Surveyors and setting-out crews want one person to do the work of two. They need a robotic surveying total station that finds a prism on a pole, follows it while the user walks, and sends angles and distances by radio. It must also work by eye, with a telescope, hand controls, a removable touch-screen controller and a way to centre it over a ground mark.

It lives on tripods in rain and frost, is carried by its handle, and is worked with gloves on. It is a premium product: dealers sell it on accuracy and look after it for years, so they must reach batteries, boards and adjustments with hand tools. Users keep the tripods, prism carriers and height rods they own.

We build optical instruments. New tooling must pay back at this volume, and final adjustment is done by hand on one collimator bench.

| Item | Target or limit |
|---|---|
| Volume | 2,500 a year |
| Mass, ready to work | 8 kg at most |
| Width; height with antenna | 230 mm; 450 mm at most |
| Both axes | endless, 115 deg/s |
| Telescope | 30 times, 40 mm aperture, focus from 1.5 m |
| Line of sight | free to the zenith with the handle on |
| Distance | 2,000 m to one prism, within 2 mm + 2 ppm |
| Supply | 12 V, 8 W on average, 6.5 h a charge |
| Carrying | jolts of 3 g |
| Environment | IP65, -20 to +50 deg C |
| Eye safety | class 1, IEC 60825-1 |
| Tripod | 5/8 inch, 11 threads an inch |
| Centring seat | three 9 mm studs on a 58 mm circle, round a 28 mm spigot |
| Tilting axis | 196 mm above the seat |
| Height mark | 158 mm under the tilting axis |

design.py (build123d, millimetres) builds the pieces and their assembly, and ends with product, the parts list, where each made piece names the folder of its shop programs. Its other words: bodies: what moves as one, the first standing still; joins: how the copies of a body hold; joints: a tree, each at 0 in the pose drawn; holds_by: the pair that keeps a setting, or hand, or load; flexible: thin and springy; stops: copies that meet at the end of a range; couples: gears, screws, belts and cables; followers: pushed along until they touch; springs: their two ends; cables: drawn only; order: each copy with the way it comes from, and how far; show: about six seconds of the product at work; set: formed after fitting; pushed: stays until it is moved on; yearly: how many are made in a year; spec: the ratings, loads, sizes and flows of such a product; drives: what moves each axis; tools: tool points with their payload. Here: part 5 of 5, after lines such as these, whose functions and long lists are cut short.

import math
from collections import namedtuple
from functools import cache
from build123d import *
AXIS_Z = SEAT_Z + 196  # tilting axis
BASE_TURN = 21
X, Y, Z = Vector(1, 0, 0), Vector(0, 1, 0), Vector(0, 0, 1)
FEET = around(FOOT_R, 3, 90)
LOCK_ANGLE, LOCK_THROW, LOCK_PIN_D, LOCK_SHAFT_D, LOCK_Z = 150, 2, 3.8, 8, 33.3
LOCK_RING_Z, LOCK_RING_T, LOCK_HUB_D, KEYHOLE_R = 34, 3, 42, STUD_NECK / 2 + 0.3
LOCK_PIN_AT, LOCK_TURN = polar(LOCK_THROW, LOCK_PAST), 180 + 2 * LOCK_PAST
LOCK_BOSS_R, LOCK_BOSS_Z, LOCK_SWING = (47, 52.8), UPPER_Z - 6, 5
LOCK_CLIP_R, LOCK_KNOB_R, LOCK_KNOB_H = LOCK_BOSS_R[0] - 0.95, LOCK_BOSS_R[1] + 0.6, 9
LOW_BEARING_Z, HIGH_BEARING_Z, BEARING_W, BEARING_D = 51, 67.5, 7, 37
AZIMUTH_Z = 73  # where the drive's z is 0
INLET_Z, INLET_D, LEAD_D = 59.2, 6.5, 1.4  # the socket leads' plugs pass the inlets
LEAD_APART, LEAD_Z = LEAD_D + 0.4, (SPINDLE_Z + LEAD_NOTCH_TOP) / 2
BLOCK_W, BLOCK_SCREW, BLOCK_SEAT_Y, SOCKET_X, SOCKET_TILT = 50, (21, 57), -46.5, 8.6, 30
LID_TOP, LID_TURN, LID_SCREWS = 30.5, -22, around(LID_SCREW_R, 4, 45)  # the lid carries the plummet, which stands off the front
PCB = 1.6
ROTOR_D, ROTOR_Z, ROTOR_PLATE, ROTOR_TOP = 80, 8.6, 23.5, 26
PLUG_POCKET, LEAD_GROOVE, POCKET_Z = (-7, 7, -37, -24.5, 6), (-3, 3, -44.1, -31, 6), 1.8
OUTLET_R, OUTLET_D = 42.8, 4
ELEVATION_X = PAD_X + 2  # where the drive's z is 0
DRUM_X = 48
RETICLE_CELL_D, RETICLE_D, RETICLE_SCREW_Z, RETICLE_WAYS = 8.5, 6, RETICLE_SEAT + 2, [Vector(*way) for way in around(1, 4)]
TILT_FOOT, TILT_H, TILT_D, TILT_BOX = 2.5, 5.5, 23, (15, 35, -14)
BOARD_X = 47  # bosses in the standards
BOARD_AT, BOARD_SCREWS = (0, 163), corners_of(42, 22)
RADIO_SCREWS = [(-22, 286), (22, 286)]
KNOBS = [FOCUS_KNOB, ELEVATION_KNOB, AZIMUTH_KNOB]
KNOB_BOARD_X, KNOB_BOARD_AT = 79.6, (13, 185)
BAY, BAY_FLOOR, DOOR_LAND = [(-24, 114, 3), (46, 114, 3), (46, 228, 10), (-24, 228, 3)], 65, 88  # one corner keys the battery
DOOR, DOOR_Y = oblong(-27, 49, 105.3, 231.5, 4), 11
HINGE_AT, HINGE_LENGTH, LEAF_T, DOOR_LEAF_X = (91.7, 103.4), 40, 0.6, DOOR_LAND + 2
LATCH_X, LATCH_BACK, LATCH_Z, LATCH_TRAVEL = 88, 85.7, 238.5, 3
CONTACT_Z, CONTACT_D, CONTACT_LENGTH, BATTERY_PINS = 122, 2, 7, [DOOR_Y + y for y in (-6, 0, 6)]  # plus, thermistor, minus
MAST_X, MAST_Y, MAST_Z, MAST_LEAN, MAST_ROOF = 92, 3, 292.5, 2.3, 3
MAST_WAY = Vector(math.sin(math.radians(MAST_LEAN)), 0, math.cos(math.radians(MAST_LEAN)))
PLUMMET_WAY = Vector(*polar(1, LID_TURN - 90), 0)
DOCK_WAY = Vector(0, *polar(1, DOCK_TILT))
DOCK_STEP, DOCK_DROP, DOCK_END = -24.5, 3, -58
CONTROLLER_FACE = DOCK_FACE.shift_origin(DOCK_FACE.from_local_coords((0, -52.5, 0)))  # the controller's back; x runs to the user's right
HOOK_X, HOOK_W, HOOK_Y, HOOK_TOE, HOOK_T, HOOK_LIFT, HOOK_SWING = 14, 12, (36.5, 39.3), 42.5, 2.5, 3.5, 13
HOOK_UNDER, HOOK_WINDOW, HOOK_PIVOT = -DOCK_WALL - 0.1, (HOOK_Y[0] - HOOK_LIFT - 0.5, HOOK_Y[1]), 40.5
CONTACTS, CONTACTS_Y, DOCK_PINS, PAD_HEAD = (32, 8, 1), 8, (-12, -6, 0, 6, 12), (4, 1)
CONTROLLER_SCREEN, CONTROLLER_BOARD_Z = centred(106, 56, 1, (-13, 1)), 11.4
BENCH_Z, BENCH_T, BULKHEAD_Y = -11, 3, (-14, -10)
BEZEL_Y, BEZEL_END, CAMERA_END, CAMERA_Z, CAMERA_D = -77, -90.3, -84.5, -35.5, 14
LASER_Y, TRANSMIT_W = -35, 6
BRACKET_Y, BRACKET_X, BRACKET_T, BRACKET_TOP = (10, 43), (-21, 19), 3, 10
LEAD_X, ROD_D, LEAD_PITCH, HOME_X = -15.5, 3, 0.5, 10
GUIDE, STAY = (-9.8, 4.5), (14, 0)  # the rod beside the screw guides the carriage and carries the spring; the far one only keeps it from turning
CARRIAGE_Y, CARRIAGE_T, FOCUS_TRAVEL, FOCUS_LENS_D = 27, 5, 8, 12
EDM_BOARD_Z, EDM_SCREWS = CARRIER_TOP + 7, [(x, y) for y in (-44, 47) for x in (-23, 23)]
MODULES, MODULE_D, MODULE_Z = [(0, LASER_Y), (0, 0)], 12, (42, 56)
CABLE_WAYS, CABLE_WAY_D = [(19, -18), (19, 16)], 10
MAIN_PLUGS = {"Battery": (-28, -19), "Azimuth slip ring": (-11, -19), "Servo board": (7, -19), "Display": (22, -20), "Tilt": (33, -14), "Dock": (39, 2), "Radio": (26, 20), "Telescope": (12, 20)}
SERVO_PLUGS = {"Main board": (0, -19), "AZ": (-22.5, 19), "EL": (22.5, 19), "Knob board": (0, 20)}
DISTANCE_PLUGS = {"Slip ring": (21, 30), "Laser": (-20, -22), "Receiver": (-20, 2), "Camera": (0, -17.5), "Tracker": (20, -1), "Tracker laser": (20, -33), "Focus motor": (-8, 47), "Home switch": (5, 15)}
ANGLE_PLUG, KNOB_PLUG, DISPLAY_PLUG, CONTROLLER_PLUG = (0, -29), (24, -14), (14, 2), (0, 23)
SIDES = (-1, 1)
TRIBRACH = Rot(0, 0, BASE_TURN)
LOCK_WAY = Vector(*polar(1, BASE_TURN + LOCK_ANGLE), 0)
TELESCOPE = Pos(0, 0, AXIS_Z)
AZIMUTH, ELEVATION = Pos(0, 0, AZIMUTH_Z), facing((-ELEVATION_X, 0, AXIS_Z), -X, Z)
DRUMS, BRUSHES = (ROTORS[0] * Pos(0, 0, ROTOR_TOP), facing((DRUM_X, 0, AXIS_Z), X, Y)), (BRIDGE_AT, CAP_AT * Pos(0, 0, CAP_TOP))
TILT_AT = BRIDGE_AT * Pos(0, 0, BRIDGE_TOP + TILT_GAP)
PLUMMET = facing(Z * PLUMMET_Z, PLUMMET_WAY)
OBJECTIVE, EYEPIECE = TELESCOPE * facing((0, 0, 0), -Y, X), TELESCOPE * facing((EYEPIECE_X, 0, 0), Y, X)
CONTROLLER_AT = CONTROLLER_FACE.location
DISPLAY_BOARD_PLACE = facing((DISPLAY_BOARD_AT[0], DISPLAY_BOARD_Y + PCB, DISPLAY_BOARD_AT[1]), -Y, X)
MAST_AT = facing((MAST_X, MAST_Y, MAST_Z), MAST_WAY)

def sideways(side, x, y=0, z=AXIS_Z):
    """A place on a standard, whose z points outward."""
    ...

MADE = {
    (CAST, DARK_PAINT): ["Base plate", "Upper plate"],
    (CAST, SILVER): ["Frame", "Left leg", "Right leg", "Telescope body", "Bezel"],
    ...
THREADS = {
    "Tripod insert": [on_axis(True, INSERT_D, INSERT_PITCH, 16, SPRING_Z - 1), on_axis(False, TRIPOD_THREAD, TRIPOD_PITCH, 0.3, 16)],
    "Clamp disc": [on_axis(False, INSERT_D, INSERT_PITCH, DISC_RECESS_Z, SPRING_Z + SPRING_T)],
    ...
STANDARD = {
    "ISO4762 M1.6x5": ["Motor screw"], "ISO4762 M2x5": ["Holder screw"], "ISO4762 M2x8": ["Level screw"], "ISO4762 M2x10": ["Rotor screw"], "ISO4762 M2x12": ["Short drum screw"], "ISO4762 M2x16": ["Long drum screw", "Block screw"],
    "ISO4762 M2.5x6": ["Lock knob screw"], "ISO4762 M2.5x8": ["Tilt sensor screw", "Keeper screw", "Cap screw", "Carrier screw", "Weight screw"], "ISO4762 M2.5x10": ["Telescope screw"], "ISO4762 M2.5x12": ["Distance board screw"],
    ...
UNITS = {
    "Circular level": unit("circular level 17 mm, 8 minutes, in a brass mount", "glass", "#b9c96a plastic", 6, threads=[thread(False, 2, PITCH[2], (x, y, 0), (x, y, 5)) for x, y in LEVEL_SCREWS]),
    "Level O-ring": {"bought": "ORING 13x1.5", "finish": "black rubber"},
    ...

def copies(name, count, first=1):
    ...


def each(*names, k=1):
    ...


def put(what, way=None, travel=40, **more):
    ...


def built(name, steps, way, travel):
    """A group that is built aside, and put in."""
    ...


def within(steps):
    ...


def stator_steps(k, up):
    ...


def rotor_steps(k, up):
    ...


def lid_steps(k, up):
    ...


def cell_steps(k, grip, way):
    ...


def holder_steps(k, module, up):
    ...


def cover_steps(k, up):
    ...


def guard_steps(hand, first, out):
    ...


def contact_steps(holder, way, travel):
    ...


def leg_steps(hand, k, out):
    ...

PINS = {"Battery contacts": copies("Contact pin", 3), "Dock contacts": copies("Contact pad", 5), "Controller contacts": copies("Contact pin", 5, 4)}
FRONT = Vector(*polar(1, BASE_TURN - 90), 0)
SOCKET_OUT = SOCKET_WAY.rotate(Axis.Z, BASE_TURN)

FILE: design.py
# The pack is pushed onto the spindle by its upper inner ring, so the force goes through the inner spacer and not through the balls.
AZIMUTH_BEARINGS = [put("Bearing sleeve-1"), put(each("Azimuth inner ring", "Azimuth outer ring", k=2), -Z), put(each("Bearing spacer", "Inner spacer"), -Z), put(each("Azimuth inner ring", "Azimuth outer ring"), -Z),
                    *built("retainer", [put("Bearing retainer-1"), put("Spindle seal-1", -Z, 10)], -Z, 40), put(copies("Retainer screw", 3), -Z),
                    put("Azimuth housing-1", Z), put(copies("Sleeve screw", 4), Z), put("Vent membrane-1", Z)]
BRIDGE_STEPS = [put("Plummet bridge-1"), put("Plummet mirror-1", -PLUMMET_WAY, 20), put("Mirror screw-1", Z.cross(PLUMMET_WAY), 20)]
ON_THE_LID = [put("Brush block-1", Z), put(copies("Brush screw", 2), Z), *built("bridge", BRIDGE_STEPS, Z, 20), put(copies("Bridge screw", 2), Z),
              *built("tilt sensor", [put("Tilt sensor-1"), put(copies("Jack screw", 3), Z, 10)], Z, 40), put(copies("Tilt sensor screw", 2), Z)]
PANEL = [put("Front panel-1"), put(each("Keypad", "Display"), Y, 20), put("Display board-1", Y, 20), put(copies("Display screw", 3), Y, 20)]
FRAME_STEPS = [*built("frame", [put("Frame-1"), put("Panel gasket-1", -Y, 15), *built("panel", PANEL, -Y, 20), put(copies("Panel screw", 4), Y, 12)], Z, 90), put(copies("Housing screw", 4), -Z, 20),
               *built("plummet", [put("Plummet tube-1"), put("Plummet washer-1", -PLUMMET_WAY, 70), put("Plummet lens-1", PLUMMET_WAY, 40),
                                  *built("reticle", [put("Reticle cell-1"), put("Plummet reticle-1", PLUMMET_WAY, 10)], PLUMMET_WAY, 20),
                                  *(put(f"Reticle screw-{k}", (PLUMMET * Pos(way)).position - PLUMMET.position, 5) for k, way in enumerate(RETICLE_WAYS, 1)), *cell_steps(1, "Plummet ring-1", PLUMMET_WAY)], PLUMMET_WAY, 90)]
FOCUS_UNIT = [put("Focus bracket-1"), put("Home switch-1", Z, 25), *built("carriage", [put("Focus carriage-1"), *built("focus cell", [put("Focus cell-1"), put("Focus lens-1", Y, 10)], Y, 12),
                                                                                     put(copies("Plunger", 2), -Z, 15)], Z, 25),
              put(each("Focus spring", "Stop sleeve"), Z, 20), put(copies("Guide rod", 2), -Y), put(each("Focus motor", "Focus screw"), Y), put(copies("Motor screw", 2), -Y)]
BARREL_STEPS = [put("Lens barrel-1"), put(copies("Barrel dowel", 2), Y, 10), put("Objective key-1", Z, 10), put("Barrel O-ring-1", in_place="opened"), *built("objective", [put("Objective-1"), put("Transmit mirror-1", Y, 10)], -Y, 45), put("Lens ring-1", -Y, 15)]
UPPER_CARRIER = [put("Carrier plate-1"), *holder_steps(1, "Laser", Z), *holder_steps(2, "Receiver", Z), put("Balance weight-1", -Z, 20), put(copies("Weight screw", 2), Z, 15)]
LOWER_CARRIER = [put("Carrier plate-2"), *holder_steps(3, "Tracker laser", -Z), *holder_steps(4, "Tracker", -Z), put("Balance weight-2", Z, 20), put(copies("Weight screw", 2, 3), -Z, 15)]
# The line of sight is finished first: infinity and collimation are set through the eyepiece, and only then are the modules aimed onto the crosshair.
EYEPIECE_STEPS = [put(copies("Access plug", 2), Y, 15), put("Eyepiece plate-1", Y, 15), put("Eyepiece tube-1", Y, 20), *built("reticle tube", [put("Reticle tube-1"), put("Reticle-1", Y, 25)], Y, 20),
                  *(put(f"Collimating screw-{k}", (EYEPIECE * Pos(way)).position - EYEPIECE.position, 8) for k, way in enumerate(RETICLE_WAYS, 1)), *cell_steps(2, "Eyepiece ring-1", Y), put("Reticle cover-1", Y, 20)]
TELESCOPE_STEPS = [put("Telescope body-1"), *built("barrel", BARREL_STEPS, -Y, 80), put(copies("Barrel screw", 3), path=[[0, 10, 0], [0, 0, 70]]), put("Beam splitter-1", Z, 65), *built("focus unit", FOCUS_UNIT, Z, 65),
                   put(copies("Bracket screw", 2), Z, 65), put(copies("Prism stop", 3), Z, 65), put("Erecting prism-1", Z, 65), *EYEPIECE_STEPS, *built("upper carrier", UPPER_CARRIER, Z, 45), put(copies("Carrier screw", 4), Z),
                   *built("distance board", [put("Distance board-1"), put(copies("Long spacer", 4), -Z, 10)], Z, 30), put(copies("Distance board screw", 4), Z),
                   *built("lower carrier", LOWER_CARRIER, -Z, 45), put(copies("Carrier screw", 4, 5), -Z), put("Camera-1", -Y, 45), *built("bezel", [put("Bezel-1"), put("Camera window-1", -Y, 10)], -Y, 20),
                   *cover_steps(1, Z), *cover_steps(2, -Z), put("Trunnion O-ring-1", -X, 10), put("Trunnion O-ring-2", X, 10)]
TRUNNION_STEPS = [*built("telescope", TELESCOPE_STEPS, Z, 160), put("Drive trunnion-1", -X, 45), put(copies("Trunnion screw", 4), -X, 45), put("Ring trunnion-1", X, 45), put(copies("Trunnion screw", 4, 5), X, 45)]
ELEVATION_BEARINGS = [*built("elevation housing", [put("Elevation housing-1"), put(each("Elevation inner ring", "Elevation outer ring"), -X), put("Elevation retainer-1", -X),
                                                   put(copies("Elevation retainer screw", 3), -X), put("Drive seal-1", X, 10)], -X, 45), put(copies("Pad screw", 4), -X),
                      *built("bearing cap", [put("Bearing cap-1"), put("Wave spring-1", -X, 20), put(each("Elevation inner ring", "Elevation outer ring", k=2), -X, 20), put("Trunnion seal-1", -X, 10)], X, 45),
                      put(copies("Pad screw", 4, 5), X)]
ELEVATION_ROTOR = [put("Distance ring-1", -X), *rotor_steps(2, -X), put(copies("Rotor screw", 4), -X), put("Slip ring drum-2", X), put(copies("Short drum screw", 4), X)]
BOARD_STEPS = [put("Brush block-2", X), put(copies("Brush screw", 2, 3), X), put("Servo board-1", -X), put(copies("Board screw", 4), -X), put(each("Main board", "Radio"), X), put([*copies("Board screw", 4, 5), *copies("Radio screw", 2)], X),
               put("Dock gasket-1", Y, 15), *built("dock", [put("Dock-1"), *contact_steps("Dock contacts", -DOCK_WAY, 25), put(copies("Blind cup", 4, 2), path=[list(DOCK_WAY * -2), list(Y * -30)])], Y, 20), put(copies("Dock screw", 4), Y)]
KNOB_COVER = [put("Knob cover-1"), put("Left trim-1", -X, 35), put("Trigger key-1", X, 30), *built("knob board", [put("Knob board-1"), *(put(each("Encoder body", "Encoder shaft", k=k), -X, 10) for k in (1, 2, 3))], X, 40),
              put(copies("Knob board screw", 5), X, 25), put(copies("Boss O-ring", 4), X, 10), put(copies("Knob O-ring", 3), -X, 10), put(["Focus knob-1", *copies("Aiming knob", 2)], -X, 15)]
# Each leaf of the hinge is staked to its moulding first; then the door is hung, and the hinge's pin is driven in from the side.
BATTERY_COVER = [put("Battery cover-1"), put("Right trim-1", X, 35), *contact_steps("Battery contacts", -X, 10), put("Antenna socket-1", path=[list(MAST_WAY * -12), list(X * -35)]), put("Antenna nut-1", MAST_WAY, 15), put("Door seal-1", X, 15),
                 put("Fixed leaf-1", X, 10), put(each("Battery", "Battery strap"), X), *built("door", [put("Battery door-1"), put("Door leaf-1", -X, 10)], X, 15), put("Door latch-1", X, 15), put("Latch spring washer-1", -X, 25),
                 put("Latch washer-1", -X, 25), put("Latch screw-1", -X, 30), put("Blind cup-1", -X, 30), put(copies("Boss O-ring", 4, 5), -X, 10)]
HANDLE = [put("Handle bar-1"), *leg_steps("Left", 1, -X), *leg_steps("Right", 2, X), put("Rear grip-1", Y, 25), put("Front grip-1", -Y, 25), put("Grip screw-1", -Y)]
CONTROLLER_STEPS = [put("Controller front-1"), put(each("Controller screen", "Controller keypad"), -DOCK_WAY, 20), put("Controller board-1", -DOCK_WAY, 20), put(copies("Controller board screw", 4), -DOCK_WAY, 20),
                    *built("controller back", [put("Controller back-1"), *contact_steps("Controller contacts", DOCK_WAY, 20), put(["Controller gasket-1", *copies("Catch cup", 2), *copies("Boss O-ring", 8, 17)], DOCK_WAY, 20)], -DOCK_WAY, 20),
                    put(copies("Controller screw", 8), -DOCK_WAY, 25)]
HANG_IN = [{"group": "controller", "steps": CONTROLLER_STEPS},
           put("@controller", turn={"at": list(CONTROLLER_FACE.from_local_coords((0, HOOK_PIVOT, 0))), "axis": [1, 0, 0], "angle": HOOK_SWING}, path=[list(DOCK_WAY * 0.1), list(CONTROLLER_FACE.y_dir * -HOOK_LIFT), list(DOCK_WAY * 20)])]
OUTSIDE = [put("Cover gasket-1", -X), *built("knob cover", KNOB_COVER, -X, 30), *guard_steps("Left", 1, -X), put("Cover gasket-2", X), *built("battery cover", BATTERY_COVER, X, 30), *guard_steps("Right", 5, X),
           *built("handle", HANDLE, Z, 60), put(copies("Handle screw", 2), -Y, 30), put("Antenna-1", MAST_WAY, 15), *HANG_IN]
CONNECTOR = [put("Connector block-1"), put(copies("Socket", 2), SOCKET_OUT, 15), put(copies("Socket nut", 2), path=[list(SOCKET_OUT * -2.1), list(FRONT * -20)]), put(copies("Socket cap", 2), SOCKET_OUT, 15)]
FOOTSCREWS = [put("Spring plate-1"), *(put(f"Footscrew-{k}", Vector(x, y).normalized().rotate(Axis.Z, BASE_TURN), 15) for k, (x, y) in enumerate(FEET, 1))]
FOOT = [put("Base plate-1"), put("Tripod insert-1", -Z, 25), put(copies("Foot seat", 3), Z, 15), *built("footscrews", FOOTSCREWS, Z, 20), put("Clamp disc-1", Z, 15), put(copies("Foot keeper", 3), Z), put(copies("Keeper screw", 6), -Z, 20),
        put(copies("Footscrew wheel", 3), Z)]
# The bushes are pressed into the bare upper plate. The foot comes last, without force: its three screws are run into the bushes by turns.
TRIBRACH_STEPS = [*built("upper plate", [put("Upper plate-1"), put(copies("Footscrew bush", 3), -Z), put("Level O-ring-1", Z, 15), put("Circular level-1", Z, 15), put(copies("Level screw", 3), -Z, 20)], -Z, 30), put("Lock spring-1", -Z, 15),
                  {"group": "lock ring", "steps": [put("Lock ring-1"), put("Lock fork-1", -Z, 10)]}, put("@lock ring", -Z, 15, turn={"at": [0, 0, 0], "axis": [0, 0, 1], "angle": -LOCK_SWING}),
                  put("Lock retainer-1", -Z, 15), put(copies("Lock screw", 3), -Z, 15), put("Lock shaft-1", LOCK_WAY, 25), put("Lock clip-1", -Z, 20),
                  put("Lock washer-1", LOCK_WAY, 15), put("Lock knob-1", LOCK_WAY, 15), put("Lock knob screw-1", LOCK_WAY, 15), *built("foot", FOOT, -Z, 40)]
ORDER = [put("Base flange-1"), put("Skirt-1", Z, 15), put("Plummet window-1", -Z, 10), put(copies("Inlet grommet", 2), FRONT, 10), put(copies("Stud", 3), -Z, 15), put("Spindle-1", Z, 30),
         put(copies("Spindle screw", 4), -Z, 20), put("Lead potting-1", in_place="poured"), *built("azimuth bearings", AZIMUTH_BEARINGS, Z, 55), put("Preload nut-1", Z),
         *stator_steps(1, Z), *rotor_steps(1, Z), *lid_steps(1, Z), put("Slip ring drum-1", Z), put(copies("Long drum screw", 4), Z), *ON_THE_LID, *FRAME_STEPS, *TRUNNION_STEPS, *ELEVATION_BEARINGS,
         *stator_steps(2, -X), *ELEVATION_ROTOR, *lid_steps(2, -X), *BOARD_STEPS, *OUTSIDE, *built("connector", CONNECTOR, FRONT, 40), put(copies("Block screw", 2), FRONT, 35), *TRIBRACH_STEPS]

ON_TELESCOPE = {"focus carriage": [*each("Focus carriage", "Focus cell", "Focus lens"), *copies("Plunger", 2)], "focus screw": ["Focus screw-1"]}
ON_ALIDADE = {"focus knob": ["Focus knob-1", "Encoder shaft-1"], "elevation knob": ["Aiming knob-1", "Encoder shaft-2"], "azimuth knob": ["Aiming knob-2", "Encoder shaft-3"],
              "door": each("Battery door", "Door leaf"), "latch": each("Door latch", "Latch spring washer", "Latch washer", "Latch screw")}
TELESCOPE_COPIES = [*within([*TRUNNION_STEPS, *ELEVATION_ROTOR]), *copies("Elevation inner ring", 2)]
ALIDADE_COPIES = within([*AZIMUTH_BEARINGS, *stator_steps(1, Z), *lid_steps(1, Z), *ON_THE_LID, *FRAME_STEPS, *ELEVATION_BEARINGS, *stator_steps(2, -X), *lid_steps(2, -X), *BOARD_STEPS, *OUTSIDE])


def without(names, *lists):
    return [name for name in names if not any(name in other for other in lists)]


def joined(kind, *pairs):
    return [[a if a[-1].isdigit() else f"{a}-1", b if b[-1].isdigit() else f"{b}-1", kind] for a, b in pairs]


def alike(a, b, count=2):
    return list(zip(copies(a, count), copies(b, count)))


def hinge(name, on, moves, at, axis, **more):
    return {"name": name, "type": "hinge", "on": on, "moves": moves, "at": list(at), "axis": list(axis), **more}


POWER_D, SIGNAL_D, WIRE_D, BEND = 2.2, 1.6, 0.8, 3.2  # bends in diameters
PLUG_H, LOOP = 5, 7.2  # a plug's height, and how far its lead rises above it
BATTERY_WAYS = (-2, 2, 0)  # where plus, thermistor and minus enter the main board's plug: its ways 1, 3 and 2. The plus wire passes under the other two


def spot(place, x, y, z):
    return (place * Pos(x, y, z)).position


def cable(body, d, *corners, place=Location()):
    """Runs straight from corner to corner, and round each in an arc."""
    points = [spot(place, *corner) for corner in corners]
    ways = [(b - a).normalized() for a, b in zip(points, points[1:])]
    through = [(points[0], ways[0])]
    for point, a, b in zip(points[1:], ways, ways[1:]):
        reach = BEND * d * math.tan(math.radians(a.get_angle(b)) / 2)
        through += [(point - a * reach, a), (point + b * reach, b)]
    through.append((points[-1], ways[-1]))
    return {"d": d, "finish": "black rubber", "through": [[body, [round(v, 2) for v in point], [round(v, 3) for v in way]] for point, way in through]}


def pair(*corners):
    """Supply and data out, and their returns beside them."""
    return [cable("alidade", 1.3, *(Vector(corner) + Vector(0.3, 0.45, 0.45) * side for corner in corners)) for side in SIDES]


def into(board, plug, under=False):
    """The last two corners of a lead that goes into a plug on that board."""
    return [spot(board, *plug, -height if under else PCB + height) for height in (PLUG_H + LOOP, PLUG_H)]


MAIN = {name: into(sideways(1, BOARD_X, *BOARD_AT), plug) for name, plug in MAIN_PLUGS.items()}
SERVO = {name: into(sideways(-1, BOARD_X, *BOARD_AT), plug) for name, plug in SERVO_PLUGS.items()}
DISTANCE = {name: into(Pos(0, 0, EDM_BOARD_Z), plug) for name, plug in DISTANCE_PLUGS.items()}
LOOP_X, LOOP_Z = BOARD_X + PCB + PLUG_H + LOOP, EDM_BOARD_Z + PCB + PLUG_H + LOOP
MODULE_LOOP, DOCK_LEAD, SERVICE_X = MODULE_Z[1] + LOOP, -DOCK_DROP - CONTACT_LENGTH, KNOB_BOARD_X - PCB - PLUG_H - LOOP
(FRONT_X, FRONT_Y), (REAR_X, REAR_Y) = CABLE_WAYS


def socket_lead(side):
    x, beside, floor = side * SOCKET_X, side * LEAD_APART / 2, LEAD_Z
    return cable("base", LEAD_D, (x, -44.05, 58.4), (x, -42.7, INLET_Z), (x, -29, INLET_Z), (beside, -29.5, floor), (beside, -4.6, floor), (beside, -4.6, AZIMUTH_Z + ROTOR_TOP + 2), place=TRIBRACH)


def out_of(drive, rise):
    """A drive's lead, from the plug under its angle board along the groove and out through the lid's notch."""
    low = POCKET_Z + POWER_D / 2 + 0.1
    return spot(drive, 0, ANGLE_PLUG[1] - 3, low + 0.6), spot(drive, 0, -OUTLET_R, low), spot(drive, 0, -OUTLET_R, LID_TOP + rise)


def module_lead(name, y):
    return SIGNAL_D, (0, y, MODULE_Z[1]), (0, y, MODULE_LOOP), (*DISTANCE_PLUGS[name], MODULE_LOOP), DISTANCE[name][1]


def lower_lead(name, start, dx, dy):
    """Up through both carrier plates and the board."""
    return SIGNAL_D, *start, (FRONT_X + dx, FRONT_Y + dy, start[-1][2]), (FRONT_X + dx, FRONT_Y + dy, LOOP_Z), *DISTANCE[name]


# Rails: 11.1 V from the battery, or 12 V from one socket (the other takes data) through the azimuth slip ring, joined by diodes ahead of a 2 A fuse on the main board: 0.7 A in use, 1.6 A with both motors stalled.
# The diodes let no current into the battery, which is charged outside the instrument. Main, distance and controller board each step down to 5 V (2 A) and make 3.3 V (0.8 A) of that; the servo board steps down to 3.3 V (2 A, 0.2 A used).
# Azimuth and elevation motor (24 ohm, 0.5 A peak): a DRV8313 each on the servo board, through the angle board's lead. There are no brakes and no fan.
# Each angle board digitises its two line sensors itself, between the drivers' edges, and sends the angle as numbers. Its lead is a hybrid one: three phases in a screen with a pin of its own, 3.3 V, ground and a twisted RS-485 pair.
# The pair has an SM712 TVS array at each of its four sockets: one on each angle board, two on the servo board.
# Focus motor (0.3 A) and its encoder: DRV8871 and a timer on the distance board, which gets 12 V, data and USB through the elevation slip ring, and gives 5 V to both lasers, receiver, tracker, camera and home switch.
# Distance: processor and TDC7200 run on one 0.5 ppm clock. A timer starts the TDC 250 ns before it fires the laser, so even the reference pulse lies far above the chip's least 12 ns; it steps both against the clock, which dithers the 55 ps step.
# The receiver stops the TDC at a constant fraction of the pulse, in turn for the echo and, with its shutter open, for the reference fibre, so the delays cancel. The processor reads each pulse's peak, levels both to 2% by the gain,
# and takes the rest of the walk from a table. 20000 shots in a second leave 0.1 mm of noise; with 1 mm of walk and 1 mm of the TDC's own error, that is 2 mm + 2 ppm.
# Data socket: RS-232, by a MAX3232 behind 330 ohm and a clamp on each line. Supply and data use different pins, so a lead in the wrong socket meets dead ones; the supply has a two-way clamp too, so a reversed lead draws nothing.
# Dock: its 12 V pad is dead until the controller grounds the sense pad. Then a switch of its own feeds it, limited to 0.45 A; the processor opens it within 1 ms of a short, and the rest runs on.
# Tilt sensor and radio (5 V), display board (3.3 V) and dock (12 V, sense, USB): a lead each from the main board, whose USB hub joins camera and processor to the controller. Knob encoders (3.3 V) and trigger key: the knob board's lead to the servo board.
# On the main board the display's lead has a JST SH plug, and the two 5 V leads JST GH plugs with one pin-out, so no swap puts 5 V on the display board.
# There is no stop button. The trigger key is the power key: it turns on one transistor behind the fuse, which feeds everything; the processor holds it on, and lets go after a long press. Off, nothing draws.
# The servo board's ENABLE line falls low, and cuts both drives, on a reset. The leads to both side covers have loops, so that a cover can be held 60 off while they are plugged.
CABLES = [
    socket_lead(-1), socket_lead(1),
    cable("alidade", POWER_D, spot(BRUSHES[0], 9, -20, 2.7), spot(BRUSHES[0], 45, -20, 3.5), (LOOP_X, -11, 112), *MAIN["Azimuth slip ring"]),
    *(cable("alidade", 1.4, (BAY_FLOOR - CONTACT_LENGTH, y, CONTACT_Z), (52.5 - 1.5 * k, y, CONTACT_Z), (52.5 - 1.5 * k, -17 + way, CONTACT_Z + way), (LOOP_X, -28 + way, 130), *(corner + Y * way for corner in MAIN["Battery"]))
      for k, (y, way) in enumerate(zip(BATTERY_PINS, BATTERY_WAYS))),
    cable("alidade", POWER_D, *MAIN["Servo board"][::-1], (LOOP_X, 7, 129.8), (25, -18, 129.8), (-25, -18, 129.8), (-LOOP_X, 0, 129.8), *SERVO["Main board"]),
    *pair(*MAIN["Display"][::-1], (LOOP_X, 29, 131), (46, 27, 112), (46, -28, 113), *into(DISPLAY_BOARD_PLACE, DISPLAY_PLUG, under=True)),
    cable("alidade", POWER_D, *(spot(TILT_AT, TILT_D / 2 + out, TILT_BOX[0] + 11, -5.5) for out in (0, 8)), (45, 30, 121), (LOOP_X, 35, 133), *MAIN["Tilt"]),
    *(cable("alidade", WIRE_D, *(spot(CONTROLLER_AT, x, CONTACTS_Y, z) for z in (DOCK_LEAD, DOCK_LEAD - 7)), *(Vector(corner) + Y * x / 5 for corner in ((20, 52, 100), (50, 47, 118), (LOOP_X, 42, 133), *MAIN["Dock"]))) for x in DOCK_PINS),
    cable("alidade", SIGNAL_D, (53, 12, RADIO_SCREWS[0][1] - 7.5), (53, 12, 270), (56, 32, 258), (LOOP_X, 32, 205), *MAIN["Radio"]),
    cable("alidade", 1.8, (BOARD_X + 9, MAST_Y, 282), (64, MAST_Y, 282), (64, -28, 276), (68, -28, 240), (74, MAST_Y, 240), (74, MAST_Y, 274.5), spot(MAST_AT, 0, 0, -18), spot(MAST_AT, 0, 0, -11)),

    cable("alidade", POWER_D, spot(BRUSHES[1], 0, -23, 2.7), spot(BRUSHES[1], 0, -32, 2.7), (LOOP_X, 12, 196), *MAIN["Telescope"]),
    cable("alidade", POWER_D, *out_of(AZIMUTH, 24), (-45, -OUTLET_R, 127), (-45, 22.5, 120), (-LOOP_X, 22.5, 132), *SERVO["AZ"]),
    cable("alidade", POWER_D, *out_of(ELEVATION, LOOP), (-ELEVATION_X - LID_TOP - LOOP, -OUTLET_R, 200), (-LOOP_X - 8, -36, 182), *SERVO["EL"]),
    *pair(*into(sideways(-1, KNOB_BOARD_X - PCB, *KNOB_BOARD_AT), KNOB_PLUG, under=True)[::-1], (-SERVICE_X, -11, 105), (-SERVICE_X, 10, 105), (-SERVICE_X, 10, 183), *SERVO["Knob board"]),
    *(cable("alidade", WIRE_D, (x, CONTACTS_Y, CONTACT_LENGTH - DOCK_DROP), (x, CONTACTS_Y, 7.5), (x, 14, 7.5), (x / 2, 18.5, 3.2), (x / 5, CONTROLLER_PLUG[1], 3.2), (x / 5, CONTROLLER_PLUG[1], CONTROLLER_BOARD_Z - PLUG_H), place=CONTROLLER_AT)
      for x in DOCK_PINS),
    *(cable("telescope", d, *corners, place=TELESCOPE) for d, *corners in (
        (POWER_D, (DRUM_X + 5, 0, 4.3), (DRUM_X - 2, 0, 2.5), (REAR_X + 1, 0, 2.5), (REAR_X + 1, REAR_Y - 2, 19), (REAR_X + 1, REAR_Y - 2, LOOP_Z), *DISTANCE["Slip ring"]),
        module_lead("Laser", LASER_Y), module_lead("Receiver", 0),
        (WIRE_D, (0, LASER_Y + MODULE_D / 2, MODULE_Z[1] - 2.5), (0, -MODULE_D / 2, MODULE_Z[1] - 2.5)),  # reference fibre
        lower_lead("Tracker", [(0, 0, -MODULE_Z[1]), (0, 0, -MODULE_LOOP)], 1, 2), lower_lead("Tracker laser", [(0, LASER_Y, -MODULE_Z[1]), (0, LASER_Y, -MODULE_LOOP)], 1, -2),
        lower_lead("Camera", [(CAMERA_D / 2, -52, CAMERA_Z), (FRONT_X - 1.5, -52, CAMERA_Z)], -1.5, 0),
        (SIGNAL_D, (LEAD_X, 64, 6), (LEAD_X, 63, LOOP_Z), *DISTANCE["Focus motor"]),
        (1.2, (HOME_X, 14.5, BENCH_Z + 7.5), (HOME_X, 14.5, 15), (REAR_X - 2, REAR_Y + 1, 19), (REAR_X - 2, REAR_Y + 1, LOOP_Z), *DISTANCE["Home switch"]))),
]

product = {
    "name": "Robotic total station",
    "yearly": 2500,
    "pieces": {**{name: {"folder": name.lower().replace(" ", "_"), "material": material, "finish": finish, **({"threads": THREADS[name]} if name in THREADS else {}), **({"flexible": True} if name == "Spring plate" else {}),
                         **({"set": True} if name in ("Battery cover", "Battery door") else {})}
                  for (material, finish), names in MADE.items() for name in names},
               **{name: {"bought": size, "finish": "stainless steel"} for size, names in STANDARD.items() for name in names}, **UNITS},
    "bodies": {"base": ["Base plate-1"], "lock knob": each("Lock shaft", "Lock clip", "Lock knob", "Lock knob screw"), "lock ring": each("Lock ring", "Lock fork"),
               "alidade": without(ALIDADE_COPIES, copies("Azimuth inner ring", 2), ["Inner spacer-1"], TELESCOPE_COPIES, *ON_ALIDADE.values()), "telescope": without(TELESCOPE_COPIES, *ON_TELESCOPE.values()), **ON_TELESCOPE, **ON_ALIDADE},
    # Screws in metal, the preload nut and both eyepiece tubes go in with a locking sealant, which also shuts the tapped holes that go through a wall.
    # Sealant lies under the connector block, the spindle's foot, the reticle tube's collar and the flanges of both drive housings, the bearing sleeve and the bearing cap. Once they are aimed, the optical modules are held by their aiming screws and by lacquer, which is listed as their glue and is scraped off to change them
    "joins": [
        *joined("press", *alike("Footscrew wheel", "Footscrew", 3), *((bush, "Upper plate") for bush in copies("Footscrew bush", 3)), ("Lock knob", "Lock shaft"), *alike("Socket cap", "Socket"),
                *((inner, "Spindle") for inner in copies("Azimuth inner ring", 2)), *((outer, "Bearing sleeve") for outer in copies("Azimuth outer ring", 2)), ("Skirt", "Base flange"),
                *alike("Outer iron ring", "Rotor hub"), *alike("Inner iron ring", "Rotor hub"), ("Elevation inner ring", "Drive trunnion"), ("Elevation inner ring-2", "Ring trunnion"),
                ("Elevation outer ring", "Elevation housing"), ("Drive seal", "Elevation housing"), ("Trunnion seal", "Bearing cap"),
                ("Focus knob", "Encoder shaft"), ("Aiming knob", "Encoder shaft-2"), ("Aiming knob-2", "Encoder shaft-3"), *((rod, "Focus bracket") for rod in copies("Guide rod", 2)),
                *((name, "Telescope body") for name in (*copies("Access plug", 2), *copies("Prism stop", 3))), *((pin, "Lens barrel") for pin in ("Objective key", *copies("Barrel dowel", 2))),
                *((grommet, "Base flange") for grommet in copies("Inlet grommet", 2)), *zip(copies("Board dowel", 4), ["Azimuth housing"] * 2 + ["Elevation housing"] * 2), *((pin, holder) for holder, pins in PINS.items() for pin in pins)),
        *joined("glue", *((seat, "Base plate") for seat in copies("Foot seat", 3)), ("Lead potting", "Spindle"), ("Spindle seal", "Bearing retainer"), ("Vent membrane", "Azimuth housing"),
                *alike("Cable bush", "Drive lid"), *alike("Encoder mirror", "Rotor hub"), *alike("Winding", "Angle board"), *alike("Magnet ring", "Outer iron ring"), *alike("Code disc", "Rotor hub"), ("Plummet mirror", "Plummet bridge"),
                ("Plummet lens", "Plummet tube"), ("Plummet reticle", "Reticle cell"), ("Reticle", "Reticle tube"), *alike("Ocular", "Eyepiece cell"), ("Plummet ring", "Eyepiece cell"), ("Eyepiece ring", "Eyepiece cell-2"),
                ("Plummet window", "Base flange"), ("Objective", "Lens barrel"), *alike("Sight rod", "Sight"), ("Transmit mirror", "Objective"),
                *((name, "Telescope body") for name in ("Bezel", "Camera", "Beam splitter", "Erecting prism")), ("Camera window", "Bezel"), ("Focus lens", "Focus cell"), ("Focus cell", "Focus carriage"), ("Home switch", "Focus bracket"),
                *zip(("Laser", "Receiver", "Tracker laser", "Tracker"), copies("Optic holder", 4)), ("Stop sleeve", "Focus bracket"),
                ("Dock contacts", "Dock"), ("Controller contacts", "Controller back"),
                ("Display", "Front panel"), ("Controller screen", "Controller front"), *((name, "Controller back") for name in ("Controller gasket", *copies("Catch cup", 2))),
                *((gasket, "Frame") for gasket in (*copies("Cover gasket", 2), "Panel gasket", "Dock gasket")),
                *((gasket, "Telescope body") for gasket in copies("Telescope gasket", 2)),
                *((name, "Battery cover") for name in ("Battery contacts", "Door seal", "Blind cup")), *((name, "Dock") for name in copies("Blind cup", 4, 2)),
                ("Left trim", "Knob cover"), ("Right trim", "Battery cover"), *((f"{hand} handle trim", f"{hand} handle guard") for hand in ("Left", "Right"))),
        *joined("solder", *((f"Short spacer-{k + 1}", f"Angle board-{k // 3 + 1}") for k in range(6)), *((spacer, "Distance board") for spacer in copies("Long spacer", 4)),
                *((encoder, "Knob board") for encoder in copies("Encoder body", 3))),
        *joined("weld", ("Lock fork", "Lock ring")),
        *joined("stake", ("Battery cover", "Fixed leaf"), ("Battery door", "Door leaf")),
        *joined("snap", ("Controller back", "Dock")),
    ],
    # Each footscrew turns by hand and lifts its corner from -1 to 9, which levels 6 degrees; each eyepiece cell turns 1 in or out on its greased thread; the lock frees the instrument from the tribrach.
    "joints": [
        hinge("azimuth", "base", "alidade", (0, 0, HIGH_BEARING_Z), Z),
        hinge("elevation", "alidade", "telescope", (0, 0, AXIS_Z), X),
        {"name": "focus", "type": "slide", "on": "telescope", "moves": "focus carriage", "at": [GUIDE[0], CARRIAGE_Y, AXIS_Z + GUIDE[1]], "axis": [0, 1, 0], "range": [-FOCUS_TRAVEL, FOCUS_TRAVEL]},
        hinge("focus screw", "telescope", "focus screw", (LEAD_X, BRACKET_Y[1], AXIS_Z), Y),
        *(hinge(name, "alidade", name, (-knob.root, knob.y, knob.z), X) for name, knob in zip(("focus knob", "elevation knob", "azimuth knob"), KNOBS)),
        {"name": "latch", "type": "slide", "on": "alidade", "moves": "latch", "at": [LATCH_X, DOOR_Y, LATCH_Z], "axis": [0, 0, 1], "range": [0, LATCH_TRAVEL], "holds_by": each("Latch spring washer", "Battery cover")},
        hinge("door", "alidade", "door", (HINGE_AT[0], DOOR_Y, HINGE_AT[1]), Y, range=[0, 140], after={"latch": LATCH_TRAVEL}, holds_by=each("Door latch", "Battery door")),  # to the floor; on a tripod it hangs straight down
        hinge("lock knob", "base", "lock knob", LOCK_WAY * LOCK_KNOB_R + Z * LOCK_Z, LOCK_WAY, range=[-LOCK_TURN, 0], holds_by=each("Lock washer", "Lock knob")),
        hinge("lock ring", "base", "lock ring", (0, 0, LOCK_RING_Z), Z),
    ],
    "stops": [{"joint": "focus", "at": -FOCUS_TRAVEL, "between": each("Focus carriage", "Stop sleeve")}, {"joint": "focus", "at": FOCUS_TRAVEL, "between": each("Focus carriage", "Focus bracket")},
              *({"joint": "latch", "at": at, "between": each("Door latch", "Battery cover")} for at in (0, LATCH_TRAVEL)), *({"joint": "lock knob", "at": at, "between": each("Lock shaft", "Upper plate")} for at in (-LOCK_TURN, 0))],
    "couples": [{"follows": "focus screw", "drive": "focus", "ratio": -360 / LEAD_PITCH, "between": each("Focus screw", "Focus carriage")}],
    "followers": [{"joint": "lock ring", "between": each("Lock fork", "Lock shaft"), "pushed": True}],
    "springs": [{"copy": "Focus spring-1", "from": ["telescope", [GUIDE[0], BRACKET_Y[0] + BRACKET_T, AXIS_Z + GUIDE[1]]], "to": ["focus carriage", [GUIDE[0], CARRIAGE_Y, AXIS_Z + GUIDE[1]]]}],
    "drives": [*({"joint": joint, "by": each("Winding", "Magnet ring", k=k), "rated": 0.08, "peak": 0.2, "speed": 115, "brake": False} for k, joint in enumerate(("azimuth", "elevation"), 1)),
               {"joint": "focus", "by": each("Focus motor", "Focus screw"), "rated": 10, "peak": 30, "speed": 3, "brake": False}],
    "tools": [{"on": "Objective-1", "at": [0, BEZEL_END, AXIS_Z], "payload_kg": 0}],
    "cables": CABLES,
    "order": ORDER,
    "show": [{"move": {"azimuth": -50, "elevation": -25}, "seconds": 1}, {"move": {"focus": 6, "focus knob": 120}, "seconds": 1}, {"move": {"azimuth": 130, "elevation": -155}, "seconds": 2},
             {"move": {"focus": -4, "focus knob": -80}, "seconds": 0.8}, {"move": {"azimuth": 0, "elevation": 0, "focus": 0, "focus knob": 0}, "seconds": 1.7}],
    "spec": {"grams": 6950, "volts": 12, "watts": 8, "run_hours": 6.5, "ip": 65, "size": [205, None, 407]},  # instrument 5.5 kg, tribrach 0.7, battery 0.35, controller 0.4
}
